**Kick-off: low under-ride lifting AGV with rack**

We sell handling equipment from a catalogue to small factories and warehouses. They want loads moved without a forklift or its driver. The vehicle drives under a legged rack, lifts it, carries it and sets it down. Each set ships with one rack and two light boxes with handles, as a trial load for commissioning. We plan 200 sets a year.

**Work**
- Payload is 500 kg including the rack. Its centre may lie 100 mm off the middle of the lifting platform and 300 mm above the rack.
- Speed is 0.5 m/s laden, with ramps up to 5°.
- The rack's feet rise at least 30 mm, in 5 s or less.
- A rack can keep its heading while the vehicle turns beneath it, or be turned 90° in 6 s.
- It runs 8 hours on a charge, at 48 V.

**Size**
- Vehicle: at most 1,150 x 850 mm in plan and 340 mm high when lowered. Without a rack it turns on the spot within a 1.2 m circle.
- Rack: at most 1.1 m square.
- Vehicle, rack and boxes together: 210 kg, for our delivery van's tail lift.

**Fits**
- It follows magnetic floor tape and reads RFID floor tags under its middle.
- Our docks touch two contacts 48 mm apart, 88 mm above the floor.

**People and service**
- People walk the same aisles, so ISO 3691-4 applies. Laden, it stops from full speed within 400 mm down the steepest ramp.
- A dead vehicle can be pushed clear by hand.
- One person can change the battery with a loaded rack aboard.
- Floors are dry, indoor and dusty.

**Cost**
- Works cost is to stay under €12,000 a set. Tooling for the whole product is to stay under €5,000.

---

**What the ramp and the load ask**

I take 213 kg for the vehicle, so 713 kg moves when laden. A 5° ramp asks 713 × 9.81 × sin 5° = 610 N, and rolling at 2% adds 140 N, which makes 750 N. The lift raises the payload and about 52 kg of its own moving parts, 5.4 kN in all. With the payload 100 mm off centre, the lift must also resist 490 N·m of tilt.

**Layout choices**

| Question | Taken | Alternative | Why it loses |
|---|---|---|---|
| Plan | R500 circle cut by flats 750 mm apart | 1,000 x 750 mm rectangle | Its corners sweep R625. The nearest rack leg stands at R580. |
| Wheels | Two drive wheels and four casters on linked rockers | Rigid frame | With the ramp's foot under the axle, casters at ±300 mm leave the drive wheels hanging 13 mm clear. |
| | | Sprung drive wheels | 750 N at a friction of 0.4 needs 1,880 N of spring. The empty vehicle weighs 2,090 N, so its casters would hardly touch. |
| Lift | Four timed screws | Scissor | 350 mm arms lying 60 mm high need 5.4 kN / tan 9.9° = 31 kN. |
| | | One central screw | The guides would take the 490 N·m, and the tag reader would lose its place. |
| Shell | Laser-cut, rolled and folded sheet | Moulded panels | Moulds for ends and sides would use up the €5,000. |

**Six wheels that stay down**

Each side has two 20 mm rockers. The front one carries a 180 mm drive wheel and a caster, and pivots 165 mm ahead of the axle. The rear one carries a caster and pivots 205 mm behind the axle. It presses on the front rocker through a 35 mm roller in a slot above the axle. The frame therefore stands on four pivots and can't pitch on them while all six wheels touch the floor.

With trailing casters the drive wheels carry 0.215 + 0.169, or about 38% of the weight. A forward stop levers them up: at a friction of 0.4, 0.13 × 110 / 270 takes off 5%, which leaves 33%. The skirt is 28.5 mm up. When the front casters meet the ramp, the nose needs 230 × tan 5° = 20 mm and clears by 8 mm.

**Lifting from a height of 305 mm**

Four Tr24 x 5 screws stand on a 180 mm radius. A 140-tooth ring gear times their 40-tooth gears. Without braking, the worst screw carries 1.35 + 1.36 = 2.7 kN. The thread's lead angle is 4.2° against a friction angle of 6° or more, so it holds itself, and the motor's brake holds too. Two 25 mm posts in ball bushes take the side loads.

Screws, posts and ring gear all stand on one 19 mm aluminium plate, bored in one set-up. The lift is built on the bench and lowered into the frame. The ring gear's hub is hollow, and the tag reader looks down through it.

**A deck that turns**

A four-point slewing ring with 120 outer teeth carries the deck, so the rack can stay put while the vehicle turns. Nothing electric rides on the deck, so it needs no slip ring.

The deck is 10 mm aluminium, about 18 kg. Its worst bending at rest is 2.8 kN × 192 mm / 8,670 mm³ = 62 MPa. A stop at 0.17 g makes that about 74 MPa, and 6061-T6 yields at 240. A 6 mm steel deck would weigh 31 kg.

**Force and torque, axis by axis**

One 400 W, 1.27 N·m braked servo serves all four drives. That keeps one spare part and one price.

| Axis | Needed | Given |
|---|---|---|
| Each wheel | 750 N × 0.09 m / 2 = 34 N·m | 1.27 × 40 × 0.9 = 45.7 N·m, rated at 45 |
| Lift | 5.4 kN | 9 kN, through 20:1 and a thread at 35% |
| Turntable | 85 kg·m² to 20°/s in 0.5 s = 59 N·m | 100 N·m, limited by its driver |

The wheel reducer's own bearings carry 3 kN. A drive wheel presses with about 1.35 kN when the load is centred, and about 1.7 kN when it lies 100 mm to that side.

**Materials and processes at 200 a year**

| Pieces | Material | Process, and what it asks |
|---|---|---|
| Base plate; cross tubes | S500MC; S355 | Laser or saw, weld; holes made after welding |
| Other frame parts, rockers | S235 | Laser or saw, weld; rocker bores finished in one set-up |
| Pivot pins | 42CrMo4 | Turn, grind |
| Lift plate, deck | 6061-T6 | Laser, then mill or rout |
| Carriage | S235, 12 mm | Laser, drill, spot-face only the seats |
| Screws; nuts | C45; phosphor bronze | Turn and thread |
| Housings, hub, guide feet | C45 | Turn from both ends, drill, grind |
| Small gears; ring gear | 16MnCr5; 42CrMo4 | Hob; grind the bores |
| Shell, covers, guard | DC01, 1.5 and 2 mm | Laser, roll or fold; no moulds |
| Trays, boxes | 5052 | Laser or punch, fold |
| Rack | S235 tube | Saw, weld; vents in closed tubes |

Servos, reducers, wheels, casters, bearings, battery and electronics are bought. Dust calls for sealed pivot bearings and a collar round each thrust bearing.

**Seeing people and finding power**

A safety scanner looks out through a 20 mm slot at each end. Both ends also have a safety edge and a stop button. A safety relay chooses the scanner fields from measured speed, lift height and deck angle.

The charging contacts sit 88 mm up in the front hatch. Motor leads rise through grommets to trays over the wheels. The carriage's cables hang in a 55 mm radius loop that follows the stroke.

**Assembly and service**

1. Weld, machine and coat the frame.
2. Lift the rockers on to their dowels, then fit wheels and casters.
3. Lower in the finished lift, then the carriage and slewing ring.
4. Fit sensors, trays, shell and covers.
5. Slide in the battery, close the hatch and lower the deck on.

The 15 kg battery slides out forwards at any deck height. The hatch's leads are long enough to stand it on the floor. The screws are greased through a plugged hole in the deck, which is turned over each nut.

**Check against the brief**

| Target | Verdict |
|---|---|
| 500 kg, off centre | To be tested. The drives have the force. The base plate's strips beside the lift are the weak spot: in S355, a pessimistic estimate puts yield at 6.5 kN, 1.3 times the payload, and I want 1.5. The base plate is therefore cut from S500MC: 6.5 × 500 / 355 = 9.2 kN, 1.9 times the payload. A proof load decides. |
| 0.5 m/s, 5° ramps | Met by calculation: 2,120 of 3,000 motor rpm, 34 of 45 N·m |
| Feet 30 mm up in 5 s | Met by calculation: 40 mm; the full 50 mm stroke takes 4 s |
| Rack keeps heading; 90° in 6 s | Met by calculation: 5 s |
| 8 hours at 48 V | To be tested: 1,440 Wh allows 180 W on average |
| Vehicle size | Met: 1,020 x 750 mm over the safety edges, 305 mm lowered |
| 1.2 m turning circle | Met: 1.05 m over the stop buttons |
| Rack 1.1 m square | Met: 1,000 x 960 mm, or 973 mm over the boxes' handles |
| 210 kg together | Missed: I estimate 235 kg. Question to the buyer: may the tail lift go twice, first with the vehicle without its battery, 213 − 15 = 198 kg, then with the other 37 kg? The 198 kg is an estimate too, so the first vehicle has to be weighed. |
| Tape, tags, dock | Met in position: contacts 48 mm apart and 88 mm up, tag reader at the middle, a tape sensor near each end; to be tried on site |
| Stop in 400 mm down the ramp | To be tested: 344 mm at a friction of 0.4, with 60 mm of delay and no help from rolling resistance |
| ISO 3691-4 | To be tested. The flanks aren't scanned, so racks may be entered and turned only at marked stations. |
| Pushed when dead | To be tested: a held button opens the wheel brakes from a standby battery, but the gearmotors' drag adds to the 140 N of rolling |
| Battery change | Met: the 15 kg pack is 156 mm high and 404 mm wide, and slides out below the rack through an opening of 170 x 479 mm |
| €12,000; €5,000 tooling | Not costed: both sums have to be worked out from suppliers' prices before release; no piece needs a mould |

Some other places are tight:
- The brakes give about 0.17 g, and the trailing casters lift at an estimated 0.20 g. The chassis would then nod on to its buffers, so laden stops both ways, with the load 100 mm toward the leading end and 300 mm above the rack, have to show before release that the casters stay down.
- The lowered deck has only 10 mm under a standing rack, so stations need flat floors.
- The lift has no hand drive. A raised rack is pushed away with the vehicle or forked off.
- The rear control plate has only 0.5 mm a side in its rolled window, so the fit has to be tried on the first panel.
- The trial boxes are open below and can't hold loose goods.

I won't release the model that follows until the proof load and the laden stops have gone well and both costs are shown to be within their limits. The tail lift needs the buyer's answer and the weighing before the first delivery.

design.py (build123d, millimetres) builds the pieces and their assembly, and ends with product, the parts list, where each made piece names the folder of its shop programs. Its other words: bodies: what moves as one, the first standing still; joins: how the copies of a body hold; joints: a tree, each at 0 in the pose drawn; stops: copies that meet at the end of a range; loops: pins that close a linkage; couples: gears, screws, belts and cables; rolls: how it runs on the floor; cables: drawn only; order: each copy with the way it comes from, and how far; show: about six seconds of the product at work; along: threaded on before the wire is fixed; carries: the load of its use; yearly: how many are made in a year; spec: the ratings, loads, sizes and flows of such a product; drives: what moves each axis; tools: tool points with their payload. Part 1 of 4:

FILE: design.py
"""Under-ride lifting AGV for 500 kg, with the rack and the two boxes that it carries.

Origin on the floor between the drive wheels, +x forward, z up. The deck stands fully raised.
"""
import math
from collections import namedtuple
from functools import cache

from build123d import *


# ---- Shell: a circle cut by two flats, with blended corners
BODY_R, BODY_W, CORNER_R = 500, 750, 100
SHELL_T, SHELL_TOP = 1.5, 262
BASE_Z, BASE_T, BASE_INSET = 30, 6, 4
BASE_TOP = BASE_Z + BASE_T
SKIRT_Z = BASE_Z - SHELL_T  # the nose clears the foot of a 5 degree ramp by 8
SEAM_X, SEAM_GAP = 260, 1
ROLL_FLAT = 2  # straight land between the two rolled radii
END_ANGLE = math.asin((BODY_W / 2 - CORNER_R) / math.hypot(BODY_R - CORNER_R, ROLL_FLAT)) - math.atan2(ROLL_FLAT, BODY_R - CORNER_R)
ARC_END = BODY_R * END_ANGLE  # lengths along the shell count from the middle of an end
CORNER_END = ARC_END + ROLL_FLAT + CORNER_R * (math.pi / 2 - END_ANGLE)
CUTOUT_X, CUTOUT_FROM, CUTOUT_TOP, CUTOUT_R = 240, 335, 90, 15
NOTCH_L, NOTCH_TOP = 170, 39
LAMP_FROM, LAMP_TO, LAMP_Z, LAMP_H, LAMP_LIP = 325, CORNER_END + 20, 200, 10, 6
VENTS, VENT_X, VENT_PITCH, VENT_Z, VENT_L, VENT_W, VENT_LEAN = 7, 44, 29, 230, 38, 10, 35
TOP_FLANGE, FOOT_FLANGE, RIM_W, RIM_T = 24, 27, 23, 5
FOOT_SCREWS = [(x, BODY_W / 2 - 17) for x in (-215, -110, 110, 215)]
FLANGE_SCREWS = [(x, BODY_W / 2 - 15) for x in (-200, -30, 30, 200)]
RIM_SCREW_R, FOOT_RIM_SPAN = BODY_R - 14, 35
FOOT_RIM_ANGLES, TOP_RIM_ANGLES = (-30, -12, 12, 30), (-42, -14, 14, 42)
EDGE_SPAN, EDGE_Z, EDGE_H, EDGE_T, EDGE_LEAD = 330, 42, 22, 10, (-150, 48)  # safety edge, and where its lead goes in
COVER_T, COVER_GAP, COVER_HOLE = 2, 7, 6.6  # the holes take up the welded shell's tolerance

# ---- Control end
WINDOW_W, WINDOW_Z0, WINDOW_Z1 = 330, 70, 245
FASCIA_X, FASCIA_W, FASCIA_H, FASCIA_T = 466.5, 322, 171, 2
FASCIA_Z = (WINDOW_Z0 + WINDOW_Z1) / 2
FASCIA_SCREWS = [(u, v) for u in (-151, 151) for v in (-70, 70)]
SCREEN_AT, SCREEN_BEZEL, SCREEN_CUT, SCREEN_DEPTH = (60, 20), (130, 92), (120, 82), 30
BUTTONS = [(-115, 56), (-115, 0), (-42, 56), (-42, 0)]
BUTTON_D, BUTTON_HOLE, BUTTON_BEZEL, BUTTON_DEPTH = 22, 22.3, 28, 38  # 22 mm panel devices to IEC 60947-5-1
STOP_AT, KEY_AT = (-200, 234), (220, 230)  # along the shell, height
SCANNER_SLOT = 20  # no arm passes, and the gears lie over 120 behind it, to ISO 13857
ANTENNA_AT = [(345, 150), (-345, 150)]  # on the front and the rear panel, both at the left corners
ANTENNA_D, ANTENNA_H, ANTENNA_THREAD, ANTENNA_STUD, ANTENNA_NUT = 40, 12, 12, 14, (18, 6)
REAR_SLOT = (260, SCANNER_SLOT)  # in the fascia

# ---- Front end
HATCH_OPENING, HATCH_LAP = (250, 62, 232), (18, 8)  # half length, from, to; overlap at its ends and along its edges
HATCH_SCREWS = [(side * (HATCH_OPENING[0] + HATCH_LAP[0] / 2), z) for side in (-1, 1) for z in (74, 220)]
FRONT_SLOT, CHARGE_WINDOW = (230, SCANNER_SLOT), (52, 40)  # half length, height
FRONT_STOP_AT, RELEASE_AT = (295, STOP_AT[1]), (-295, STOP_AT[1])

# ---- Frame
TUBE, TUBE_WALL, TUBE_R, FRAME_TOP = 30, 3, 4, 200
TUBE_Z, TUBE_UNDER = FRAME_TOP - TUBE / 2, FRAME_TOP - TUBE
CROSS_X, CROSS_L, RAIL_Y, STUB_L = 230, 710, 191, 150
RAIL_L, POST_L = 2 * CROSS_X - TUBE, TUBE_UNDER - BASE_TOP
WELD_VENT, ACCESS_HOLE = 4, 18
WEB_Y, WEB_T, WING_X, WING_Y = 180, 3, 388, 266  # inner face and thickness; front face and edge of the front webs' wings
WING_Z, WING_UNIT_Y = (BASE_TOP + FRAME_TOP) / 2, 228
BASE_WINDOW = (380, 296, 20)  # under the lift plate

# ---- Running gear
WHEEL_D, WHEEL_W, TRACK = 180, 50, 660
AXLE_Z = WHEEL_D / 2
HUB_FACE_Y, WHEEL_WEB, WHEEL_PILOT, WHEEL_PCD = 320, 12, 30, 50
CASTER_X, CASTER_Y, CASTER_D, CASTER_W, CASTER_TRAIL, CASTER_H = 300, 290, 75, 44, 30, 105
CASTER_PLATE, CASTER_PLATE_T, CASTER_HOLES, CASTER_ROOM, PAD_T = 100, 5, 80, 82, 10
ROCKER_Y, ROCKER_T, ROCKER_GAP, ROCKER_HEAD = 290, 20, 2, 52
PIVOT_X, REAR_PIVOT_X, PIVOT_Z = 165, 205, 110
REAR_ROCKER_Y = ROCKER_Y - ROCKER_T - ROCKER_GAP
ROCK = 3.5  # degrees, of the front rockers; the foot of a 5 degree ramp asks 2.8
ROLLER_D, ROLLER_W, ROLLER_FACE, ROLLER_STUD, ROLLER_STUD_L, ROLLER_NUT = 35, 18, 0.8, 16, 32.5, (24, 8)  # cam follower KR35
ROLLER_Z, ROLLER_PLAY, ROLLER_RUN, ROLLER_WALL = 158, 0.1, 6.5, 10
PIN_D, PIN_PRESS, PIN_COLLAR, PIN_COLLAR_T, SEAT_GAP = 30, 0.04, 36, 2.5, 4
PIVOT_PAD, PIVOT_PAD_T = (200, 80), 12
PIVOT_PAD_Z = TUBE_UNDER - PIVOT_PAD_T
SEAT_W, SEAT_T, SEAT_H, SEAT_CLEAR, SEAT_SCREWS, SEAT_DOWEL_OUT = 70, 20, 82, 46, [(-25, 0), (25, 0)], 6
SEAT_PLAY, SEAT_FLOAT = 0.02, 0.3  # H7 bores; room behind each 6205, 0.6 a pivot against 0.35 of scatter between its dowels
BUFFER_D, BUFFER_H, BUFFER_STUD, BUFFER_X = 25, 10, 8, (-70, 95)  # from the pivot: toward the wheel, toward the caster
WHEEL_WELL = (NOTCH_L, 188)  # length, inner edge

# ---- Bearings (bore, outside, width) and the servo's standard face
B6205, B6004, B6914, B51104 = (25, 52, 15), (20, 42, 12), (70, 100, 16), (20, 35, 10)
SEAT_FIT, JOURNAL_FIT, END_FLOAT = 0.014, 0.01, 0.3  # M7 bores, k5 journals, and the lift screws' play along their axes
SERVO_SIDE, SERVO_L, SERVO_PILOT, SERVO_PCD, SERVO_SHAFT, SERVO_FLANGE = 60, 120, 50, 70, 14, 8
SERVO_PLUGS, SERVO_PLUG_R = (36, 106), 44  # motor and brake, encoder
Reducer = namedtuple("Reducer", "side length drop reach pilot pilot_h pcd screw shaft")
WHEEL_REDUCER = Reducer(side=90, length=90, drop=60, reach=88, pilot=70, pilot_h=12, pcd=96, screw=8, shaft=40)
SMALL_REDUCER = Reducer(side=62, length=100, drop=69, reach=72, pilot=50, pilot_h=5, pcd=70, screw=5, shaft=22)
WHEEL_RATIO, LIFT_RATIO, TURN_RATIO = 40, 10, 30
PINION_BORE, PINION_W, PINION_SHOULDER = 16, 22, 18

# ---- Lift
STROKE, OVERRUN, DECK_TOP = 50, 4, 355  # lowered, the deck leaves 25 for fingers over the cover's screws, to ISO 13854
PLATE_L, PLATE_W, PLATE_T, PLATE_R, PLATE_STOCK, PLATE_DOWEL_DEPTH = 424, 340, 19, 12, 20, 11
PLATE_TOP = BASE_TOP + PLATE_T
PLATE_SCREWS, PLATE_DOWELS = [(x, y) for x in (-192, -64, 64, 192) for y in (-160, 160)], [(0, -160), (0, 160)]
LIFT_MODULE, RING_TEETH, GEAR_TEETH, PINION_TEETH, BACKLASH = 2, 140, 40, 20, 0.15
GEAR_Z, GEAR_W = 90, 20
RING_D, KEY_Z = LIFT_MODULE * (RING_TEETH + 2), GEAR_Z + GEAR_W / 2 - 1
SCREW_R, SCREW_ANGLES = LIFT_MODULE * (RING_TEETH + GEAR_TEETH) / 2, (45, 135, 225, 315)
LIFT_PINION_R, LIFT_PINION_ANGLE = LIFT_MODULE * (RING_TEETH + PINION_TEETH) / 2, 62.5 * 360 / RING_TEETH
RING_LIP, RING_WINDOWS, RING_WINDOW_R, RING_WINDOW_D = 93, 6, 94, 60
THREAD_D, LEAD, THREAD_ANGLE, THREAD_TIP, THREAD_CREST = 24, 5, 30, 1.8, 0.25  # Tr24 x 5 to ISO 2904
SCREW_FOOT, SCREW_SHANK, SCREW_RELIEF, SCREW_RELIEF_L, SCREW_TOP = PLATE_TOP, 30, 18, 9, 270
TIP_D, TIP_FLAT, TIP_PLAY, LOCK_T, STOP_WASHER_D, STOP_WASHER_HOLE = 16, 6.5, 0.3, 3, 28, 10.5  # the screw's tip, and the two washers of the upper stop
KEY_W, KEY_L, KEY_SUNK, KEY_CLEAR = 6, 16, 3.5, 2.8  # DIN 6885 for a 20 mm shaft
PINION_KEY_W, PINION_KEY_CLEAR = 5, 2.3  # DIN 6885 for a 16 mm shaft
HUB_KEYWAY = PINION_KEY_W + 0.06  # D10, the sliding fit of DIN 6885: pinions and the reducers' inputs go over their keys without fitting
WASHER_D, WASHER_T, CAP_T = 26, 5, 3
PILOT_H, PILOT_PLAY, LEAD_IN = 4, 0.04, 0.6
ALIGNING_PLAY = 0.4  # the nuts find their screws before they are screwed tight
FLANGE_T, CLOCKING_HOLE, SEAL_GAP = 8, 6.1, 0.5  # of housings and feet; the gap under a gear keeps dirt from its thrust bearing
HOUSING_D, HOUSING_BODY, HOUSING_PILOT, HOUSING_PCD, HOUSING_BORE, THRUST_RECESS = 78, 52, 48, 66, 23, 5
HUB_D, HUB_PILOT, HUB_BORE, HUB_POCKET, HUB_POCKET_L, CAP_D, CAP_PCD = 77, 42, 32, 44, 10, 78, 58
NUT_D, NUT_FLANGE, NUT_FLANGE_T, NUT_SPIGOT, NUT_SPIGOT_L, NUT_PCD, NUT_THREAD_L = 40, 72, 12, 51, 10, 62, 40
NUT_POCKET, POCKET_LEAD_IN = 30, 1  # the stop's washers pass with 1 a side; they sit 0.35 off centre at most, and the thread adds 0.25
THREAD_LEAD_IN = 3  # at both ends of the nut's thread, to beyond its root, so that the last turn ends blunt
GALLERY_D, GALLERY_W, NIPPLE_THREAD, NIPPLE_R = 40, 4, 5.5, 20.5
GREASE_HOLE, GREASE_AT = 12, (0, -42)  # in the carriage, over the teeth of the first screw's gear
GUIDE_AT, GUIDE_D, GUIDE_TOP, GUIDE_SPIGOT, GUIDE_SPIGOT_L, GUIDE_PRESS = (170, 55), 25, 284, 22, 36, 0.04
FOOT_D, FOOT_BODY, FOOT_H, FOOT_PILOT, FOOT_PCD, FOOT_VENT = 66, 38, 45, 25, 52, 14
BUSH_D, BUSH_L, BUSH_FLANGE, BUSH_FLANGE_T, BUSH_PCD = 40, 104, 62, 8, 51  # LMFP25L: 112 long with its pilot
BUSH_PILOT, BUSH_DROP, SPACER_BORE = 8, 24, 28  # the bush hangs so low that it is still 5 under the post's top at the upper hard stop
STAND_TOP, STAND_PLATE, STAND_W, STAND_BACK, STAND_FRONT, STAND_LEG = 129, 10, 76, 60, 38, 25
STAND_SCREWS = [(STAND_LEG / 2 - STAND_BACK, y) for y in (-26, 26)]
STAND_DOWELS = [(STAND_LEG / 2 - STAND_BACK, y) for y in (-11, 11)]
CARRIAGE_L, CARRIAGE_W, CARRIAGE_T, CARRIAGE_R, SPOT_FACE = 410, 330, 12, 30, 0.5
CARRIAGE_WINDOW, CARRIAGE_WINDOW_X = 96, -14

# ---- Turntable and deck
DECK_T, DECK_PAD_T = 10, 3
DECK_Z = DECK_TOP - DECK_PAD_T - DECK_T
DECK_PAD, DECK_PAD_AT = (230, 520), (265, 0)
DECK_HOLE, DECK_HOLES = 70, [(0, 0), (0, SCREW_R)]  # for the grease gun: turning the deck takes the outer one over each nut
EYE_THREAD, EYE_HOLES = 12, [(x, y) for x in (-300, 300) for y in (-310, 310)]  # for the eye bolts of a hoist
SLEW_H, SLEW_STEP, SLEW_BORE, SLEW_RACE, SLEW_D = 40, 6, 160, 222, 286
SLEW_INNER_PCD, SLEW_OUTER_PCD, SLEW_SCREWS, SLEW_DOWELS = 186, 260, 8, (22.5, 202.5)
TURN_MODULE, SLEW_TEETH = 2.5, 120
TURN_PINION_R, TURN_PINION_ANGLE = TURN_MODULE * (SLEW_TEETH + PINION_TEETH) / 2, -6.5 * 360 / SLEW_TEETH
CARRIAGE_TOP = DECK_Z - SLEW_H  # its upper seats
CARRIAGE_Z = CARRIAGE_TOP + SPOT_FACE - CARRIAGE_T
CARRIAGE_UNDER = CARRIAGE_Z + SPOT_FACE  # its lower seats
NUT_Z, NUT_TOP = SCREW_TOP - OVERRUN - NUT_THREAD_L, CARRIAGE_UNDER + NUT_SPIGOT_L
SCREW_COLLAR, BUSH_Z = NUT_Z - STROKE - OVERRUN, CARRIAGE_UNDER - BUSH_DROP
GUARD_T, GUARD_BELOW, GUARD_GAP, GUARD_SCREW_X, GUARD_SCREW_Y = 1.5, 30, 4, 60, 100
ZERO_X, FLAG_H = 60, 5.3

# ---- Electrics
TRAY_T, BRACKET_T, TRAY_LIP = 2, 3, 16
TRAY_TOP = FRAME_TOP + TRAY_T
SIDE_TRAY_Y, SIDE_TRAY_SCREWS = (RAIL_Y - TUBE / 2, 360), (219, 336)
REAR_TRAY_X, REAR_TRAY_W, REAR_TRAY_SCREW_X, REAR_TRAY_SCREW_Y = -395, 550, -384, 120
FENCE_H, FENCE_L, TIE_SLOT, TIE_PITCH, TIE_Z = 56, 400, (8, 4), 80, (20, 46)  # the looms are tied to the trays' fences, clear of the guard
SIDE_ROW, REAR_ROW, GROMMET_Y, REAR_GROMMETS = 312, -332, (221, 234), [(-266, 5), (-266, 45)]
GROMMET_HOLE, GROMMET_BORE, GROMMET_D, WEB_GROMMET_Z = 20, 15, 24, 150
LOOP_Y, LOOP_R, BUNDLE_D = -163, 55, 14  # the carriage's cables hang in a loop of 4 diameters' radius, whose bottom sinks 25 with the stroke
CLIP_Z, CLIP_T, CLIP_W, CLIP_TAB = 185, 1.5, 12, 20
SOCKET, SOCKET_Z, UPPER_SOCKET_Z, EAR = 8, 17, 31, 6
# front, back: each socket, and where it lies along that side; upper: a second row over the front ones
Unit = namedtuple("Unit", "length width height front back upper", defaults=[{}])
row = lambda pitch, *names: {name: pitch * (k - (len(names) - 1) / 2) for k, name in enumerate(names)}
DRIVER = Unit(100, 76, 34, {"input 1": -44, "input 2": -34, "motion": -24, "motor": -14, "power": 0, "encoder": 14, "safe off": 28, "bus": 42}, {})
TERMINALS = Unit(92, 76, 30, row(11, "minus", "plus", "left wheel", "lift", "converter", "turn", "chopper", "right wheel"), {})
CONTACTOR = Unit(64, 76, 46, row(15, "coil", "precharge", "out", "in"), {})
PRECHARGE = Unit(44, 76, 30, row(20, "coil", "contactor"), {})
CHOPPER = Unit(44, 76, 40, row(0, "power"), {})
FUSE = Unit(44, 76, 28, row(14, "control", "out", "in"), {})
STANDBY = Unit(44, 76, 34, row(20, "release", "charge"), {})
CONTROLLER = Unit(130, 90, 38, row(12, "relay", "supply", "reader", "board", "right wheel", "turn", "tape", "lift", "left wheel"),
    {"screen": -50, "tape": -30, "rear antenna": 40}, {"front antenna": 54})
RELAY = Unit(110, 90, 40, row(10, "supply", "edge", "right wheel", "turn", "stop", "scanner", "contactor", "precharge", "lift", "left wheel",
    "controller"), row(24, "edge", "scanner", "reset", "stop"),
    row(20, "right wheel motion", "turn motion", "release", "lift motion", "left wheel motion"))
CONVERTER = Unit(80, 70, 36, row(11, "standby", "minus", "plus", "board", "controller", "relay"), {"key": 20})
BOARD_L, BOARD_W, BOARD_T, BOARD_Y, STANDOFF_H = 96, 130, 1.6, 52, 10
BOARD_HOLES = [(x, y) for x in (-43, 43) for y in (-60, 60)]
BOARD_FRONT = {name: (40, y) for name, y in row(15, "supply", "right lamp", "down", "up", "zero", "left lamp", "bus").items()}
BOARD_BACK = {name: (-40, y) for name, y in row(18, "rear right lamp", "speaker", "mode", "reverse", "forward", "rear left lamp").items()}
BATTERY_L, BATTERY_W, BATTERY_H, BATTERY_RAIL_Y = 150, 356, 156, 120
BATTERY_X, BATTERY_Z = CROSS_X + (TUBE + BATTERY_L) / 2, BASE_TOP + TUBE
BATTERY_SCREWS = [(195, WING_Z + z) for z in (-42, 42)]
BATTERY_SOCKET, BATTERY_SOCKETS = 20, {"plus": (150, 212), "minus": (-150, 212), "charge": (150, 118)}
TAPE_X, TAPE_SENSOR, TAPE_SCREWS, TAPE_SOCKET_Z = (418, 360), (17, 180, 28), (75, 51), 48  # front and rear
TAPE_CLEAR = 7  # between a tape sensor and the steel of the base
TAPE_BRACKET_H, TAPE_BRACKET_FOOT, TAPE_FOOT_SCREWS = 22, 28, [(19, -72), (19, 72)]
SCANNER_X, SCANNER_Z = (454, 423), (113, BASE_TOP)  # front and rear
SCANNER_SIDE, SCANNER_BODY, SCANNER_H, SCANNER_BEAM, SCANNER_SOCKET = 80, 52, 95, 73, (-24, 30)
SCANNER_SCREWS = [(0, side * (SCANNER_SIDE / 2 + 8)) for side in (-1, 1)]
MAST_X, MAST_W, MAST_Z = 442, 112, 63
CHARGE_Z, CHARGE_BLOCK, CHARGE_SCREWS, CHARGE_POLES = 88, (52, 96, 36), (-28, 28), [(-24, 0), (24, 0)]
SWITCH_D, SWITCH_L, SWITCH_GAP, SWITCH_NUT, SWITCH_Y = 12, 60, 2, (18, 6), (-98, -128)
LIFT_FLAG_X, LIFT_FLAG_Y, LIFT_FLAG_W, LIFT_FLAG_Z, LIFT_FLAG_FOOT, LIFT_FLAG_SCREWS = -198, -120, 60, 152, 28, [(18, -16), (18, 16)]
SWITCH_LEAD = 2  # up and down switch so far before the stroke's ends, the two final limits so far beyond them
SWITCH_REACH, SWITCH_SETTING = 3.5, 3  # a switch trips with the flag's edge so far above its axis, and is set by so much each way
SWITCH_Z = LIFT_FLAG_Z - SWITCH_REACH
SWITCH_AT = {
    "down": (SWITCH_Y[0], SWITCH_Z - STROKE + SWITCH_LEAD), "up": (SWITCH_Y[0], SWITCH_Z - SWITCH_LEAD),
    "input 1": (SWITCH_Y[1], SWITCH_Z - STROKE - SWITCH_LEAD), "input 2": (SWITCH_Y[1], SWITCH_Z + SWITCH_LEAD),
}
SWITCH_BRACKET_X, SWITCH_BRACKET_W, SWITCH_BRACKET_TOP, SWITCH_BRACKET_FOOT = -215, 64, 167, 66
SWITCH_BRACKET_SCREWS = [(-56, -24), (-56, 24)]
READER_D, READER_Z, READER_L, READER_NUT = 30, BASE_Z, 100, (36, 5)
SPEAKER_AT, SPEAKER_SIDE, SPEAKER_HOLE, SPEAKER_SCREWS = (-375, 140), 66, 50, 54

# ---- Rack and its load
RACK_AT, RACK_L, RACK_W, RACK_LEG_Z = (-60, 20), 1000, 960, 40
RACK_TUBE, RACK_BAR, RACK_WALL, RACK_R, RACK_BARS, RACK_FOOT_H = 40, 30, 2, 4, (-275, 0, 275), 8
RACK_TOP = DECK_TOP + RACK_TUBE
RACK_LEG_L = DECK_TOP - RACK_LEG_Z - RACK_FOOT_H
RACK_SPINE_L, RACK_BAR_L = RACK_L - 2 * RACK_TUBE, (RACK_W - RACK_BAR) / 2 - RACK_TUBE
BOX_L, BOX_W, BOX_H, BOX_T, BOXES = 315, 460, 130, 2, [(-330, 228), (12, 228)]
TREAD_PITCH, TREAD_L, TREAD_W, TREAD_H, TREAD_MARGIN = 32, 24, 3, 1.2, 24
HANDLE_Z, HANDLE_SPAN, HANDLE_D, HANDLE_REACH = 84, 80, 10, 30

# ---- Threads: pitch and clearance hole
PITCH = {3: 0.5, 4: 0.7, 5: 0.8, 6: 1.0, 8: 1.25, 10: 1.5, 12: 1.75}
CLEAR = {3: 3.4, 4: 4.5, 5: 5.5, 6: 6.6, 8: 9, 10: 11}
CLINCH = {4: (5.4, 7.9), 5: (6.4, 8.7)}  # hole, body
RIVET_NUT, RIVET_NUT_L, RIVET_NUT_HEAD = {5: 7}, 12, 2  # hole; length; countersunk head over the hole
STANDOFF_D, DOWEL_D, DOWEL_L, DOWEL_DEPTH = 4.2, 6, 16, 10
DOWEL_TIGHT, DOWEL_SLIP = DOWEL_D - 0.03, DOWEL_D + 0.02  # in the piece that holds a dowel, and in one that drops over a pair
SLOT_RUN, SLOT_DEPTH = 1, 8  # the second of a pair has a slot, which takes up so much error in their distance
EDGE_BREAK = 0.5  # on deck and lift plate; the edges of sheet blanks are brushed to R0.3, which is not drawn
COUNTERSINK = 2.24  # ISO 10642: head over thread
TAP_DEPTH = {"seat": 20, "end": 16, "cap": 12, "nut": 9}

ON_Z = (Align.CENTER, Align.CENTER, Align.MIN)
UP, DOWN, AHEAD, BACK, LEFT, RIGHT = (0, 0, 1), (0, 0, -1), (1, 0, 0), (-1, 0, 0), (0, 1, 0), (0, -1, 0)
FLIP = Rot(180, 0, 0)


# ======================================================================== Patterns and features
def polar(r, angle):
    return (r * math.cos(math.radians(angle)), r * math.sin(math.radians(angle)))


def circle_of(pcd, count=4, start=45):
    return [polar(pcd / 2, start + 360 * k / count) for k in range(count)]


def square_of(side):
    return [(x * side / 2, y * side / 2) for x in (-1, 1) for y in (-1, 1)]


def frame(origin, z, x):
    return Plane(origin, x_dir=x, z_dir=z).location


def spots(places, points=((0, 0),)):
    """Where a pattern of points falls in plan, on each of the places."""
    found = [(place * Pos(*point)).position for place in places for point in points]
    return [(round(p.X, 3), round(p.Y, 3)) for p in found]


def axis_of(place, way=UP):
    return [round(v, 6) for v in (place * Pos(way)).position - place.position]


def point_of(place, point=(0, 0, 0)):
    return [round(v, 3) for v in (place * Pos(point)).position]


def through(points, d):
    """Holes along z through the part being built."""
    with Locations(*points):
        Cylinder(d / 2, 2 * BODY_R, mode=Mode.SUBTRACT)


def round_step(d, z0, z1, mode=Mode.ADD):
    """A round step or bore on the z axis of the part being built."""
    with Locations((0, 0, z0)):
        Cylinder(d / 2, z1 - z0, align=ON_Z, mode=mode)


def rims(part, *circles):
    """The circular edges about z with the given (diameter, height)."""
    return [e for e in part.edges().filter_by(GeomType.CIRCLE)
        for d, z in circles if abs(2 * e.radius - d) < 0.005 and abs(e.arc_center.Z - z) < 0.005]


def drilled_depth(thread, depth):
    return depth + 3 * PITCH[thread]


@cache
def blind_hole(d, depth, thread=False):
    """A drilled hole down from z = 0, with its point; a thread has its core drilled three pitches deeper."""
    core, end = (d - PITCH[d], drilled_depth(d, depth)) if thread else (d, depth)
    with BuildPart() as hole:
        round_step(d, -depth, 0)
        round_step(core, -end, 0)
        with Locations(Pos(0, 0, -end) * FLIP):
            Cone(core / 2, 0, core / 2 / math.tan(math.radians(59)), align=ON_Z)
    return hole.part


def blind(points, d, depth, z=0, thread=True, from_below=False):
    with Locations(*[Pos(x, y, z) * (FLIP if from_below else Pos()) for x, y in points]):
        add(blind_hole(d, depth, thread), mode=Mode.SUBTRACT)


def dowel_slot(pair):
    """Plan of the slot for the second of two dowels; it points at the first."""
    (x0, y0), (x1, y1) = pair
    with BuildSketch() as slot:
        with Locations((x1, y1)):
            SlotCenterToCenter(2 * SLOT_RUN, DOWEL_SLIP, rotation=math.degrees(math.atan2(y1 - y0, x1 - x0)))
    return slot.sketch


def dowel_mouths(part, pair, z):
    """The edges of a dowel pair's hole and slot, in the face at height z."""
    return [e for e in part.edges() if abs(e.center().Z - z) < 0.005 and any((e.center() - Vector(*at, z)).length < DOWEL_D for at in pair)]


def outlines(part):
    """The outer edges of a plate's two faces."""
    faces = part.faces().sort_by(Axis.Z)
    return [e for face in (faces[0], faces[-1]) for e in face.outer_wire().edges()]


def folded(points, t):
    """Section of a sheet whose outside runs through the points, turning left, with inside radii of one thickness."""
    corners = [Vector(*p) for p in points]
    ways = [(b - a).normalized() for a, b in zip(corners, corners[1:])]
    lefts = [Vector(-w.Y, w.X) for w in ways]
    inner = [corners[0] + lefts[0] * t, *(c + (a + b) * t for c, a, b in zip(corners[1:], lefts, lefts[1:])), corners[-1] + lefts[-1] * t]
    with BuildSketch() as section:
        with BuildLine():
            FilletPolyline(*corners, radius=2 * t)
            FilletPolyline(*inner, radius=t)
            Line(corners[0], inner[0])
            Line(corners[-1], inner[-1])
        make_face()
    return section.sketch


def toothed(module, teeth):
    """Outline of a 20 degree involute spur gear with a tooth on +x."""
    pitch, pressure = module * teeth / 2, math.radians(20)
    base, tip, root = pitch * math.cos(pressure), pitch + module, pitch - 1.25 * module
    involute = lambda r: math.tan(a := math.acos(min(base / r, 1))) - a
    half = lambda r: math.degrees((math.pi * module - 2 * BACKLASH) / (4 * pitch) + involute(pitch) - involute(r))
    start = max(base, root)
    flank = (start, (start + tip) / 2, tip)
    edges = []
    for k in range(teeth):
        a, b = 360 * k / teeth, 360 * (k + 1) / teeth
        for side in (-1, 1):
            edges.append(Edge.make_three_point_arc(*[polar(r, a + side * half(r)) for r in flank]))
            if start > root:
                edges.append(Edge.make_line(polar(root, a + side * half(start)), polar(start, a + side * half(start))))
        edges.append(Edge.make_three_point_arc(polar(tip, a - half(tip)), polar(tip, a), polar(tip, a + half(tip))))
        edges.append(Edge.make_three_point_arc(polar(root, a + half(start)), polar(root, (a + b) / 2), polar(root, b - half(start))))
    return Face(Wire(edges))


def thread_groove(floor, mouth):
    """One right-handed turn of a trapezoidal groove from its floor radius to its mouth, starting on +x."""
    wide = THREAD_TIP / 2 + abs(mouth - floor) * math.tan(math.radians(THREAD_ANGLE / 2))
    section = Face(Wire.make_polygon([(floor, 0, -THREAD_TIP / 2), (mouth, 0, -wide), (mouth, 0, wide), (floor, 0, THREAD_TIP / 2)]))
    return Solid.sweep(section, Wire([Edge.make_helix(LEAD, LEAD, floor)]), is_frenet=True)


def plan(inset=0):
    """The body's outline from above."""
    with BuildSketch() as outline:
        with Locations(Rot(0, 0, 90)):
            Circle(BODY_R - inset)
        Rectangle(3 * BODY_R, BODY_W - 2 * inset, mode=Mode.INTERSECT)
        fillet(outline.vertices().filter_by(lambda v: abs(v.X) > 1 and abs(v.Y) > 1), CORNER_R - inset)
    return outline.sketch


def on_shell(s, z=0, inset=0):
    """The plane on the front end's outside at length s from its middle: x along the shell, y up, z outward."""
    run, side = abs(s), math.copysign(1, s)
    angle = min(run, ARC_END) / BODY_R
    point = Vector(*polar(BODY_R, math.degrees(angle)))
    point += Vector(-math.sin(angle), math.cos(angle)) * min(max(run - ARC_END, 0), ROLL_FLAT)
    centre = point - Vector(*polar(CORNER_R, math.degrees(angle)))
    angle += max(min(run, CORNER_END) - ARC_END - ROLL_FLAT, 0) / CORNER_R
    point = centre + Vector(*polar(CORNER_R - inset, math.degrees(angle))) - Vector(max(run - CORNER_END, 0), 0)
    return Plane((point.X, side * point.Y, z), x_dir=(-side * math.sin(angle), math.cos(angle), 0),
        z_dir=(math.cos(angle), side * math.sin(angle), 0))


def band(s0, s1, outer, inner):
    """Plan of a strip along the shell from s0 to s1, between two insets."""
    breaks = [side * s for s in (ARC_END, ARC_END + ROLL_FLAT, CORNER_END) for side in (-1, 1)]
    stations = sorted([s0, s1, *(s for s in breaks if s0 < s < s1)])
    edges = [Edge.make_line(on_shell(s, 0, outer).origin, on_shell(s, 0, inner).origin) for s in (s0, s1)]
    for inset in (outer, inner):
        for a, b in zip(stations, stations[1:]):
            points = [on_shell(s, 0, inset).origin for s in (a, (a + b) / 2, b)]
            straight = (on_shell(a).z_dir - on_shell(b).z_dir).length < 1e-6
            edges.append(Edge.make_line(points[0], points[2]) if straight else Edge.make_three_point_arc(*points))
    return Face(Wire(edges))


def shell_opening(s0, s1, z0, z1, r):
    """Cuts an opening with corner radius r, square to the rolled sheet, in the end panel being built."""
    extrude(Pos(0, 0, z0) * band(s0 + r, s1 - r, -6, 6), z1 - z0, dir=UP, mode=Mode.SUBTRACT)
    with BuildSketch() as end:
        SlotOverall(z1 - z0, 2 * r, rotation=90) if z1 - z0 > 2 * r else Circle(r)
    for s in (s0 + r, s1 - r):
        extrude(on_shell(s, (z0 + z1) / 2) * end.sketch, 6, both=True, mode=Mode.SUBTRACT)


SEAM_S = CORNER_END + on_shell(CORNER_END).origin.X - SEAM_X


# ======================================================================== Shell, cover and deck
def make_side_panel():
    """Right-hand side; the left is the same piece turned round."""
    y = -BODY_W / 2
    section = folded([(y + TOP_FLANGE, SHELL_TOP), (y, SHELL_TOP), (y, SKIRT_Z), (y + FOOT_FLANGE, SKIRT_Z)], SHELL_T)
    with BuildPart() as panel:
        extrude(Plane.YZ * section, SEAM_X - SEAM_GAP, both=True)
        with BuildSketch(Plane.XZ.offset(-y)):
            with Locations(*[(side * (CUTOUT_X + CORNER_R), 0) for side in (-1, 1)]):
                RectangleRounded(2 * CORNER_R, 2 * CUTOUT_TOP, CUTOUT_R)
            RectangleRounded(NOTCH_L, 2 * NOTCH_TOP, 3)
            with Locations(*[(VENT_X + k * VENT_PITCH, VENT_Z) for k in range(VENTS)]):
                SlotOverall(VENT_L, VENT_W, rotation=90 + VENT_LEAN)
        extrude(amount=2 * FOOT_FLANGE, both=True, mode=Mode.SUBTRACT)
        with Locations(*[(x, -v, SKIRT_Z) for x, v in FOOT_SCREWS]):
            Hole(CLEAR[5] / 2, 2 * SHELL_T)
        with Locations(*[(x, -v, SHELL_TOP) for x, v in FLANGE_SCREWS]):
            Hole(CLINCH[5][0] / 2, 2 * SHELL_T)
    return panel.part


@cache
def end_panel():
    """What both rolled ends share: caster cut-outs, lamp slots, and the hole for the safety edge's lead."""
    with BuildPart() as panel:
        extrude(Pos(0, 0, SKIRT_Z) * band(-SEAM_S, SEAM_S, 0, SHELL_T), SHELL_TOP - SKIRT_Z, dir=UP)
        for side in (-1, 1):
            shell_opening(*sorted((side * CUTOUT_FROM, side * (SEAM_S + 2 * CUTOUT_R))), 0, CUTOUT_TOP, CUTOUT_R)
            shell_opening(*sorted((side * LAMP_FROM, side * LAMP_TO)), LAMP_Z - LAMP_H / 2, LAMP_Z + LAMP_H / 2, LAMP_H / 2)
        with Locations(on_shell(*EDGE_LEAD)):
            Hole(3, 6)
    return panel.part


def make_front_panel():
    half, z0, z1 = HATCH_OPENING
    with BuildPart() as panel:
        add(end_panel())
        shell_opening(-half, half, z0, z1, 4)
        with Locations(on_shell(*FRONT_STOP_AT), on_shell(*RELEASE_AT)):
            Hole(BUTTON_HOLE / 2, 6)
        with Locations(on_shell(*ANTENNA_AT[0])):
            Hole(ANTENNA_THREAD / 2 + 0.25, 6)
        with Locations(*[on_shell(*point) for point in HATCH_SCREWS]):
            Hole(CLINCH[5][0] / 2, 6)
    return panel.part


def make_hatch():
    """Laps over the front panel's opening, and takes the scanner and the charging contacts off with it.."""
    (half, z0, z1), (end, edge) = HATCH_OPENING, HATCH_LAP
    with BuildPart() as hatch:
        extrude(Pos(0, 0, z0 - edge) * band(-half - end, half + end, -SHELL_T, 0), z1 - z0 + 2 * edge, dir=UP)
        for (reach, high), z in ((FRONT_SLOT, SCANNER_Z[0] + SCANNER_BEAM), (CHARGE_WINDOW, CHARGE_Z)):
            shell_opening(-reach, reach, z - high / 2, z + high / 2, 4)
        with Locations(*[on_shell(*point) for point in HATCH_SCREWS]):
            Hole(CLEAR[5] / 2, 6)
    return hatch.part


def make_rear_panel():
    with BuildPart() as panel:
        add(end_panel())
        shell_opening(-WINDOW_W / 2, WINDOW_W / 2, WINDOW_Z0, WINDOW_Z1, 3)
        with Locations(on_shell(*STOP_AT), on_shell(*KEY_AT)):
            Hole(BUTTON_HOLE / 2, 6)
        with Locations(on_shell(*ANTENNA_AT[1])):
            Hole(ANTENNA_THREAD / 2 + 0.25, 6)
    return panel.part


TOP_RIM_HOLES = [polar(RIM_SCREW_R, a) for a in TOP_RIM_ANGLES]
FOOT_RIM_HOLES = [polar(RIM_SCREW_R, a) for a in FOOT_RIM_ANGLES]


def make_top_rim():
    with BuildPart() as rim:
        extrude(band(1 - SEAM_S, SEAM_S - 1, SHELL_T, SHELL_T + RIM_W), RIM_T, dir=UP)
        through(TOP_RIM_HOLES, 5)
    return rim.part


def make_foot_rim():
    half = BODY_R * math.radians(FOOT_RIM_SPAN)
    with BuildPart() as rim:
        extrude(band(-half, half, SHELL_T, SHELL_T + RIM_W), RIM_T, dir=UP)
        through(FOOT_RIM_HOLES, 5)
    return rim.part


def make_fascia_frame():
    """The recess behind the window: a back with two ledges that follow the shell. x across, y up, z outward."""
    high, deep = (WINDOW_Z1 - WINDOW_Z0) / 2 + SHELL_T, BODY_R - FASCIA_X
    section = folded([(-high, deep), (-high, -SHELL_T), (high, -SHELL_T), (high, deep)], SHELL_T)
    with BuildPart() as recess:
        extrude(Plane.YZ * section, FASCIA_W / 2, both=True)
        with Locations(Pos(0, 0, -FASCIA_X) * Rot(90, 0, 0)):
            Cylinder(BODY_R - SHELL_T, 3 * high, mode=Mode.INTERSECT)
        with BuildSketch():
            RectangleRounded(FASCIA_W - 42, FASCIA_H - 22, 6)
        extrude(amount=-SHELL_T, mode=Mode.SUBTRACT)
        through(FASCIA_SCREWS, CLINCH[4][0])
    return recess.part


def make_fascia():
    with BuildPart() as fascia:
        with BuildSketch():
            RectangleRounded(FASCIA_W, FASCIA_H, 3)
            with Locations(SCREEN_AT):
                RectangleRounded(*SCREEN_CUT, 1, mode=Mode.SUBTRACT)
            with Locations((0, SCANNER_Z[1] + SCANNER_BEAM - FASCIA_Z)):
                RectangleRounded(*REAR_SLOT, 4, mode=Mode.SUBTRACT)
        extrude(amount=FASCIA_T)
        through(BUTTONS, BUTTON_HOLE)
        through(FASCIA_SCREWS, CLEAR[4])
    return fascia.part


ENDS = [Pos(), Rot(0, 0, 180)]  # front and rear
COVER_SCREWS = spots(ENDS, TOP_RIM_HOLES + FLANGE_SCREWS)


def make_top_cover():
    """The front half; the rear is the same piece turned round. Each slides out under the raised deck."""
    with BuildPart() as cover:
        extrude(plan(), COVER_T)
        with BuildSketch():
            RectangleRounded(CARRIAGE_L + 2 * COVER_GAP, CARRIAGE_W + 2 * COVER_GAP, CARRIAGE_R + COVER_GAP)
        extrude(amount=COVER_T, mode=Mode.SUBTRACT)
        through(COVER_SCREWS, COVER_HOLE)
        split(bisect_by=Plane.YZ.offset(SEAM_GAP / 2))
    return cover.part


DECK_SCREWS = circle_of(SLEW_OUTER_PCD, SLEW_SCREWS, 0)
DECK_DOWELS = [polar(SLEW_OUTER_PCD / 2, a) for a in SLEW_DOWELS]


def deck_blank():
    with BuildPart() as blank:
        extrude(plan(), DECK_T)
        through(DECK_HOLES, DECK_HOLE)
    return blank.part


def make_deck():
    with BuildPart() as deck:
        add(deck_blank())
        chamfer(outlines(deck), EDGE_BREAK)
        through(EYE_HOLES, EYE_THREAD)
        with Locations(*[(x, y, DECK_T) for x, y in DECK_SCREWS]):
            CounterSinkHole(CLEAR[8] / 2, COUNTERSINK * 8 / 2, counter_sink_angle=90)
        through(DECK_DOWELS[:1], DOWEL_SLIP)
        extrude(dowel_slot(DECK_DOWELS), DECK_T, mode=Mode.SUBTRACT)
        chamfer(dowel_mouths(deck, DECK_DOWELS, 0), LEAD_IN)
        through([(ZERO_X, 0)], 8)
    return deck.part


def make_deck_plug():
    """Snap-in plug for the deck's grease holes, its flange on z = 0.."""
    with BuildPart() as plug:
        round_step(DECK_HOLE + 8, 0, 1.5)
        round_step(DECK_HOLE - 0.2, -DECK_T, 0)
        round_step(DECK_HOLE + 1, -DECK_T - 1.5, -DECK_T)
        chamfer(plug.edges().group_by(Axis.Z)[0], 1)
        round_step(DECK_HOLE - 3, -DECK_T - 1.5, 0, Mode.SUBTRACT)
    return plug.part


def make_deck_pad():
    with BuildPart() as pad:
        with BuildSketch():
            RectangleRounded(*DECK_PAD, 40)
        extrude(amount=DECK_PAD_T)
    return pad.part


def make_lamp():
    """Flexible LED strip in a silicone diffuser: its nose fills the slot, its lips lie behind the sheet. Centred on z = 0."""
    nose, ends = LAMP_H - 1, LAMP_H / 2
    with BuildPart() as lamp:
        extrude(band(LAMP_FROM - 2, LAMP_TO + 2, SHELL_T, SHELL_T + 5), LAMP_H / 2 + LAMP_LIP, both=True)
        extrude(band(LAMP_FROM + ends - 2, LAMP_TO - ends + 2, 0, SHELL_T), nose / 2, both=True)
    return lamp.part


def make_safety_edge():
    """Pressure-sensitive rubber strip on a self-adhesive back."""
    with BuildPart() as edge:
        with BuildSketch(Plane.XZ) as section:
            with Locations((BODY_R + EDGE_T / 2, 0)):
                Rectangle(EDGE_T, EDGE_H)
            fillet(section.vertices().group_by(Axis.X)[-1], EDGE_T * 0.7)
        revolve(axis=Axis.Z, revolution_arc=2 * math.degrees(EDGE_SPAN / BODY_R))
    return edge.part


def panel_device(head_d, head_h):
    """A 22 mm panel device: bezel and head on z = 0, thread and contact block below."""
    with BuildPart() as device:
        round_step(BUTTON_D - 2, -BUTTON_DEPTH, 0)
        round_step(BUTTON_D, -14, 0)
        round_step(BUTTON_BEZEL, 0, 3)
        round_step(BUTTON_D - 3, 3, head_h)
        if head_d > BUTTON_BEZEL:
            round_step(head_d, head_h - 10, head_h)
        fillet(device.edges().group_by(Axis.Z)[-1], 5 if head_d > BUTTON_BEZEL else 0.8)
    return device.part


def make_push_button():
    return panel_device(BUTTON_D - 3, 5)


def make_stop_button():
    return panel_device(34, 22)


def make_key_switch():
    with BuildPart() as switch:
        add(panel_device(BUTTON_D - 3, 5))
        with Locations((0, 0, 5)):
            Box(2, 10, 6, mode=Mode.SUBTRACT)
    return switch.part


def make_release_switch():
    """Springs back when let go."""
    with BuildPart() as switch:
        add(make_push_button())
        add(sleeve(BUTTON_D, BUTTON_BEZEL, 8))
    return switch.part


def make_antenna():
    """Wi-Fi puck: its radome stands on z = 0, outside the steel, and its coax leaves through the stud.."""
    with BuildPart() as antenna:
        round_step(ANTENNA_D, 0, ANTENNA_H)
        fillet(antenna.edges().group_by(Axis.Z)[-1], 6)
        round_step(ANTENNA_THREAD, -ANTENNA_STUD, 0)
        chamfer(rims(antenna, (ANTENNA_THREAD, -ANTENNA_STUD)), LEAD_IN)
    return antenna.part


def make_screen():
    """4.3 inch touch panel: bezel on z = 0, case behind, with a sprung clip on each long side."""
    with BuildPart() as screen:
        Box(*SCREEN_BEZEL, 4, align=ON_Z)
        fillet(screen.edges().filter_by(Axis.Z), 3)
        with Locations((0, 0, 4)):
            Box(98, 58, 1.6, mode=Mode.SUBTRACT)
        with Locations(FLIP):
            Box(SCREEN_CUT[0] - 1, SCREEN_CUT[1] - 1, SCREEN_DEPTH, align=ON_Z)
        with BuildSketch(Plane.YZ):
            for side in (-1, 1):
                y = side * (SCREEN_CUT[1] - 1) / 2
                Polygon(*[(y, -FASCIA_T), (y, -FASCIA_T - 8), (y + side * 1.1, -FASCIA_T)][::side], align=None)
        extrude(amount=20, both=True)
        with Locations((0, 0, -SCREEN_DEPTH)):
            Box(16, 10, 2 * SOCKET)
    return screen.part


# ======================================================================== Rack and boxes
def tube(width, height, wall, r, length):
    """A length of hollow section along x, centred."""
    with BuildPart() as stock:
        with BuildSketch(Plane.YZ):
            RectangleRounded(width, height, r)
            RectangleRounded(width - 2 * wall, height - 2 * wall, r - wall, mode=Mode.SUBTRACT)
        extrude(amount=length / 2, both=True)
    return stock.part


def wall_holes(points, d, height, wall, below=False):
    """Holes through the top or the bottom wall of the tube being built."""
    with Locations(*[(x, y, -height / 2 if below else height / 2) for x, y in points]):
        Hole(d / 2, wall + 1)


def rack_rail(length):
    """Mitred at both ends; its outside faces -y."""
    with BuildPart() as rail:
        add(tube(RACK_TUBE, RACK_TUBE, RACK_WALL, RACK_R, length))
        with BuildSketch():
            Trapezoid(length, RACK_TUBE, 45)
        extrude(amount=RACK_TUBE, both=True, mode=Mode.INTERSECT)
        wall_holes([(0, 0)], WELD_VENT, RACK_TUBE, RACK_WALL, below=True)
    return rail.part


def rack_bar(length):
    with BuildPart() as bar:
        add(tube(RACK_BAR, RACK_TUBE, RACK_WALL, RACK_R, length))
        wall_holes([(0, 0)], WELD_VENT, RACK_TUBE, RACK_WALL, below=True)
    return bar.part


def make_rack_side_rail():
    return rack_rail(RACK_L)


def make_rack_end_rail():
    return rack_rail(RACK_W)


def make_rack_spine():
    return rack_bar(RACK_SPINE_L)


def make_rack_cross_bar():
    return rack_bar(RACK_BAR_L)


def make_rack_leg():
    return tube(RACK_TUBE, RACK_TUBE, RACK_WALL, RACK_R, RACK_LEG_L)


def make_rack_foot():
    """Plug for 40 x 40 x 2 tube."""
    # Its ribs, 1 mm oversize, are drawn as they lie in the tube
    inside = RACK_TUBE - 2 * RACK_WALL
    with BuildPart() as foot:
        with BuildSketch():
            RectangleRounded(RACK_TUBE, RACK_TUBE, RACK_R + 1)
        extrude(amount=RACK_FOOT_H)
        chamfer(foot.edges().group_by(Axis.Z)[0], 4)
        with BuildSketch(Plane.XY.offset(RACK_FOOT_H)):
            RectangleRounded(inside, inside, RACK_R - RACK_WALL)
            Rectangle(inside - 6, inside - 6, mode=Mode.SUBTRACT)
        extrude(amount=16)
    return foot.part


def tread_field(length, width):
    """Lugs (u, v, angle) in herringbone over a face."""
    across, along = (int((size - 2 * TREAD_MARGIN) // TREAD_PITCH) + 1 for size in (length, width))
    return [((i - (across - 1) / 2) * TREAD_PITCH, (j - (along - 1) / 2) * TREAD_PITCH, 45 if (i + j) % 2 else -45) for i in range(across)
        for j in range(along)]


def box_lugs():
    """Each lug's place on the outside of the box; none lies under the handles' feet."""
    places = [Pos(u, v, BOX_H) * Rot(0, 0, a) for u, v, a in tread_field(BOX_L, BOX_W)]
    for turn, half, length in ((0, BOX_W / 2, BOX_L), (180, BOX_W / 2, BOX_L), (90, BOX_L / 2, BOX_W), (270, BOX_L / 2, BOX_W)):
        wall = Rot(0, 0, turn) * Plane.XZ.offset(half).location
        for u, v, a in tread_field(length, BOX_H):
            z = BOX_H / 2 + v
            if turn % 180 or abs(u) > HANDLE_SPAN / 2 + TREAD_L or abs(z - HANDLE_Z) > TREAD_L:
                places.append(wall * Pos(u, z) * Rot(0, 0, a))
    return places


def plain_box():
    """A lid with four walls folded down, open below."""
    with BuildPart() as box:
        for plane, across, along in ((Plane.XZ, BOX_L, BOX_W), (Plane.YZ, BOX_W, BOX_L)):
            section = folded([(across / 2, 0), (across / 2, BOX_H), (-across / 2, BOX_H), (-across / 2, 0)], BOX_T)
            extrude(plane * section, along / 2 - 2 * BOX_T, both=True)
        with Locations(*[Pos(side * HANDLE_SPAN / 2, 0, HANDLE_Z) * Rot(90, 0, 0) for side in (-1, 1)]):
            Hole(CLEAR[5] / 2, BOX_W)
    return box.part

def make_tread_box():
    with BuildPart() as lug:
        with BuildSketch():
            SlotOverall(TREAD_L + 2 * TREAD_H, TREAD_W + 2 * TREAD_H)
        extrude(amount=TREAD_H, taper=45)
    with BuildPart() as box:
        add(plain_box())
        with Locations(*box_lugs()):
            add(lug.part, clean=False)
        with Locations(*[place * Pos(0, 0, -BOX_T) for place in box_lugs()]):
            add(lug.part, clean=False, mode=Mode.SUBTRACT)
    return box.part


def make_handle():
    """Bow handle, tapped M5 in both feet."""
    with BuildPart() as handle:
        with BuildLine(Plane.XZ) as bow:
            FilletPolyline((-HANDLE_SPAN / 2, 0), (-HANDLE_SPAN / 2, HANDLE_REACH), (HANDLE_SPAN / 2, HANDLE_REACH), (HANDLE_SPAN / 2, 0),
                radius=12)
        with BuildSketch():
            with Locations((-HANDLE_SPAN / 2, 0)):
                Circle(HANDLE_D / 2)
        sweep(path=bow.wire())
        blind([(side * HANDLE_SPAN / 2, 0) for side in (-1, 1)], 5, 10, from_below=True)
    return handle.part


# ======================================================================== Where the units stand on the base
SIDES = (1, -1)  # left, right
SEAT_OFFSET = ROCKER_T / 2 + SEAT_GAP + SEAT_T / 2
PIVOTS = [Pos(x, side * y) * Rot(0, 0, 90 - 90 * side)  # each about its own y
    for x, y in ((PIVOT_X, ROCKER_Y), (-REAR_PIVOT_X, REAR_ROCKER_Y)) for side in SIDES]
PIVOT_PADS = [Pos(pivot.position) * Rot(0, 0, 180 * (pivot.position.X < 0)) * Pos(0, 0, PIVOT_PAD_Z) for pivot in PIVOTS]  # +x toward the caster
PAD_SEATS = [Rot(0, 0, turn) * Pos(0, SEAT_OFFSET) for turn in (0, 180)]
PAD_SCREWS, PAD_DOWELS, PAD_BUFFERS = spots(PAD_SEATS, SEAT_SCREWS), spots(PAD_SEATS), [(x, 0) for x in BUFFER_X]
CASTERS = [Pos(x * CASTER_X, side * CASTER_Y, CASTER_H) for x in (1, -1) for side in SIDES]
SCREWS = [Rot(0, 0, a) * Pos(SCREW_R, 0) for a in SCREW_ANGLES]
GUIDES = [Pos(side * GUIDE_AT[0], side * GUIDE_AT[1]) for side in SIDES]
LIFT_PINION, TURN_PINION = polar(LIFT_PINION_R, LIFT_PINION_ANGLE), polar(TURN_PINION_R, TURN_PINION_ANGLE)
STAND = Pos(*LIFT_PINION, PLATE_TOP)
SWITCH_BRACKET = Pos(SWITCH_BRACKET_X, sum(SWITCH_Y) / 2, BASE_TOP)
LIFT_FLAG = Pos(LIFT_FLAG_X, LIFT_FLAG_Y, CARRIAGE_Z)
TAPE_SENSORS = [end * Pos(x, 0) for end, x in zip(ENDS, TAPE_X)]
TAPE_BRACKETS = [sensor * Pos(TAPE_SENSOR[0] / 2, 0, BASE_TOP) for sensor in TAPE_SENSORS]
SCANNERS = [end * Pos(x, 0, z) for end, x, z in zip(ENDS, SCANNER_X, SCANNER_Z)]
HOUSING_DOWEL, FOOT_DOWEL, HUB_DOWEL = (-HOUSING_PCD / 2, 0), (0, FOOT_PCD / 2), (0, CAP_PCD / 2)

BASE_CLEAR = spots(ENDS, FOOT_RIM_HOLES)
BASE_TAPPED = {
    6: PLATE_SCREWS,
    5: spots(ENDS, FOOT_SCREWS) + spots(TAPE_BRACKETS, TAPE_FOOT_SCREWS) + spots([SWITCH_BRACKET], SWITCH_BRACKET_SCREWS),
    4: spots([Pos(*SPEAKER_AT)], square_of(SPEAKER_SCREWS)) + spots(SCANNERS[1:], SCANNER_SCREWS),
}
PLATE_BORES = {HOUSING_PILOT: spots(SCREWS), FOOT_PILOT: spots(GUIDES), HUB_PILOT: [(0, 0)]}
PLATE_PINS = spots(SCREWS, [HOUSING_DOWEL]) + spots(GUIDES, [FOOT_DOWEL]) + [HUB_DOWEL] + spots([STAND], STAND_DOWELS)
PLATE_TAPPED = {
    8: spots([STAND], STAND_SCREWS),
    6: spots(SCREWS, circle_of(HOUSING_PCD)) + spots(GUIDES, circle_of(FOOT_PCD)),
    5: circle_of(CAP_PCD),
}


def ears(unit):
    return [(side * (unit.length / 2 + EAR), 0) for side in SIDES]


on_side = lambda x, side: Pos(x, side * SIDE_ROW, TRAY_TOP) * Rot(0, 0, 90 - 90 * side)
on_rear = lambda y: Pos(REAR_ROW, y, TRAY_TOP) * Rot(0, 0, 90)
on_wing = lambda side: frame((WING_X, side * WING_UNIT_Y, WING_Z), AHEAD, RIGHT)  # sockets up
UNITS = {
    "left wheel": (DRIVER, on_side(38, 1)),
    "lift": (DRIVER, on_side(-86, 1)),
    "contactor": (CONTACTOR, on_side(157, 1)),
    "precharge": (PRECHARGE, on_side(-181, 1)),
    "right wheel": (DRIVER, on_side(38, -1)),
    "turn": (DRIVER, on_side(-153, -1)),
    "terminals": (TERMINALS, on_side(157, -1)),
    "chopper": (CHOPPER, on_side(-58, -1)),
    "controller": (CONTROLLER, on_rear(197)),
    "relay": (RELAY, on_rear(-83)),
    "converter": (CONVERTER, on_rear(-216)),
    "fuse": (FUSE, on_wing(1)),
    "standby": (STANDBY, on_wing(-1)),
}


def socket(name, which, back=False):
    unit, place = UNITS[name]
    sockets, z = (unit.upper, UPPER_SOCKET_Z) if which in unit.upper else (unit.back if back else unit.front, SOCKET_Z)
    return point_of(place, (sockets[which], (unit.width / 2 + SOCKET) * (1 if back else -1), z))


def grommets_of(name):
    """Where a driver's motor and encoder leads come up through its tray."""
    sockets = [socket(name, which) for which in ("motor", "encoder")]
    return [(x, math.copysign(lane, y)) for (x, y, _), lane in zip(sockets, GROMMET_Y)]


# ======================================================================== Frame
def make_base_plate():
    well_l, well_y = WHEEL_WELL
    with BuildPart() as base:
        with BuildSketch() as outline:
            add(plan(BASE_INSET))
            for x, y in spots(CASTERS):
                with Locations((x, y)):
                    Circle(CASTER_ROOM, mode=Mode.SUBTRACT)
                with Locations(Pos(x, y) * Rot(0, 0, math.degrees(math.atan2(y / CASTER_Y * 1.5, x / CASTER_X)))):
                    Rectangle(2 * CASTER_ROOM, 1.8 * CASTER_ROOM, align=(Align.MIN, Align.CENTER), mode=Mode.SUBTRACT)
            with Locations(*[(0, side * (well_y + BODY_W / 4)) for side in SIDES]):
                RectangleRounded(well_l, BODY_W / 2, 10, mode=Mode.SUBTRACT)
            RectangleRounded(*BASE_WINDOW, mode=Mode.SUBTRACT)
            with Locations(*TAPE_SENSORS):
                RectangleRounded(TAPE_SENSOR[0] + 2 * TAPE_CLEAR, TAPE_SENSOR[1] + 2 * TAPE_CLEAR, 3, mode=Mode.SUBTRACT)
            with Locations(SPEAKER_AT):
                Circle(SPEAKER_HOLE / 2, mode=Mode.SUBTRACT)
        extrude(amount=BASE_T)
        through(PLATE_DOWELS, DOWEL_TIGHT)
        through(BASE_CLEAR, CLEAR[5])
        for thread, points in BASE_TAPPED.items():
            through(points, thread)
    return base.part


WEB_GROMMETS = [(x, WEB_GROMMET_Z) for x, _ in grommets_of("lift")]
WING_SCREWS = [(WING_UNIT_Y + u, WING_Z) for u, _ in ears(FUSE)]
WING_TAPPED = {4: WING_SCREWS, 5: BATTERY_SCREWS}


def frame_web(length, holes=()):
    """Hangs the base plate from a tube, and walls the lift off from the wheels. Lies on z = 0, centred in x."""
    with BuildPart() as web:
        Box(length, POST_L, WEB_T, align=(Align.CENTER, Align.MIN, Align.MIN))
        if holes:
            through([(x, z - BASE_TOP) for x, z in holes], GROMMET_HOLE)
    return web.part


def make_left_web():
    return frame_web(RAIL_L, WEB_GROMMETS)


def make_right_web():
    return frame_web(RAIL_L)


def make_rear_web():
    return frame_web(STUB_L)


def make_front_web():
    """Guides the battery; its wing takes the battery's screws and one unit. The left one, centred on z = 0; the right is turned over."""
    section = folded([(CROSS_X + TUBE / 2, WEB_Y), (WING_X, WEB_Y), (WING_X, WING_Y)], WEB_T)
    with BuildPart() as web:
        extrude(section, FRAME_TOP - WING_Z, both=True)
        for thread, points in WING_TAPPED.items():
            with Locations(*[frame((WING_X, y, z - WING_Z), AHEAD, LEFT) for y, z in points]):
                Hole(thread / 2, 2 * WEB_T)
    return web.part


def frame_tube(length, top=(), access=(), vent=False):
    """30 x 30 x 3 tube along x, with holes for M5 rivet nuts on top, and holes right through for the heads of the seats' screws."""
    with BuildPart() as member:
        add(tube(TUBE, TUBE, TUBE_WALL, TUBE_R, length))
        for x in top:
            with Locations((x, 0, TUBE / 2)):
                CounterSinkHole(RIVET_NUT[5] / 2, (RIVET_NUT[5] + RIVET_NUT_HEAD) / 2, TUBE_WALL + 1, counter_sink_angle=90)
        for x in access:
            through([(x, 0)], ACCESS_HOLE)
        if vent:
            wall_holes([(0, 0)], WELD_VENT, TUBE, TUBE_WALL, below=True)
    return member.part


FRONT_TUBE_HOLES = [side * y for y in SIDE_TRAY_SCREWS for side in SIDES]
REAR_TUBE_HOLES = [*FRONT_TUBE_HOLES, *(side * REAR_TRAY_SCREW_Y for side in SIDES)]
REAR_TUBE_ACCESS = [y for _, y in spots(PIVOTS[2:], PAD_DOWELS)]
STUB_X = -CROSS_X - (TUBE + STUB_L) / 2
STUB_HOLES = [REAR_TRAY_SCREW_X - STUB_X]


def make_frame_post():
    return frame_tube(POST_L, vent=True)


def make_frame_rail():
    return frame_tube(RAIL_L, vent=True)


def make_front_cross_tube():
    return frame_tube(CROSS_L, FRONT_TUBE_HOLES)


def make_rear_cross_tube():
    return frame_tube(CROSS_L, REAR_TUBE_HOLES, REAR_TUBE_ACCESS)


def make_frame_stub():
    return frame_tube(STUB_L, STUB_HOLES)


def make_battery_rail():
    return frame_tube(BATTERY_L)


def make_pivot_pad():
    """Welded under a cross tube, its origin over the pivot; a rocker's two seats and two buffers hang from it."""
    with BuildPart() as pad:
        with BuildSketch():
            with Locations((sum(BUFFER_X) / 2, 0)):
                RectangleRounded(*PIVOT_PAD, 8)
        extrude(amount=PIVOT_PAD_T)
        through(PAD_SCREWS, CLEAR[10])
        through(PAD_DOWELS, DOWEL_TIGHT)
        through(PAD_BUFFERS, 6)
    return pad.part
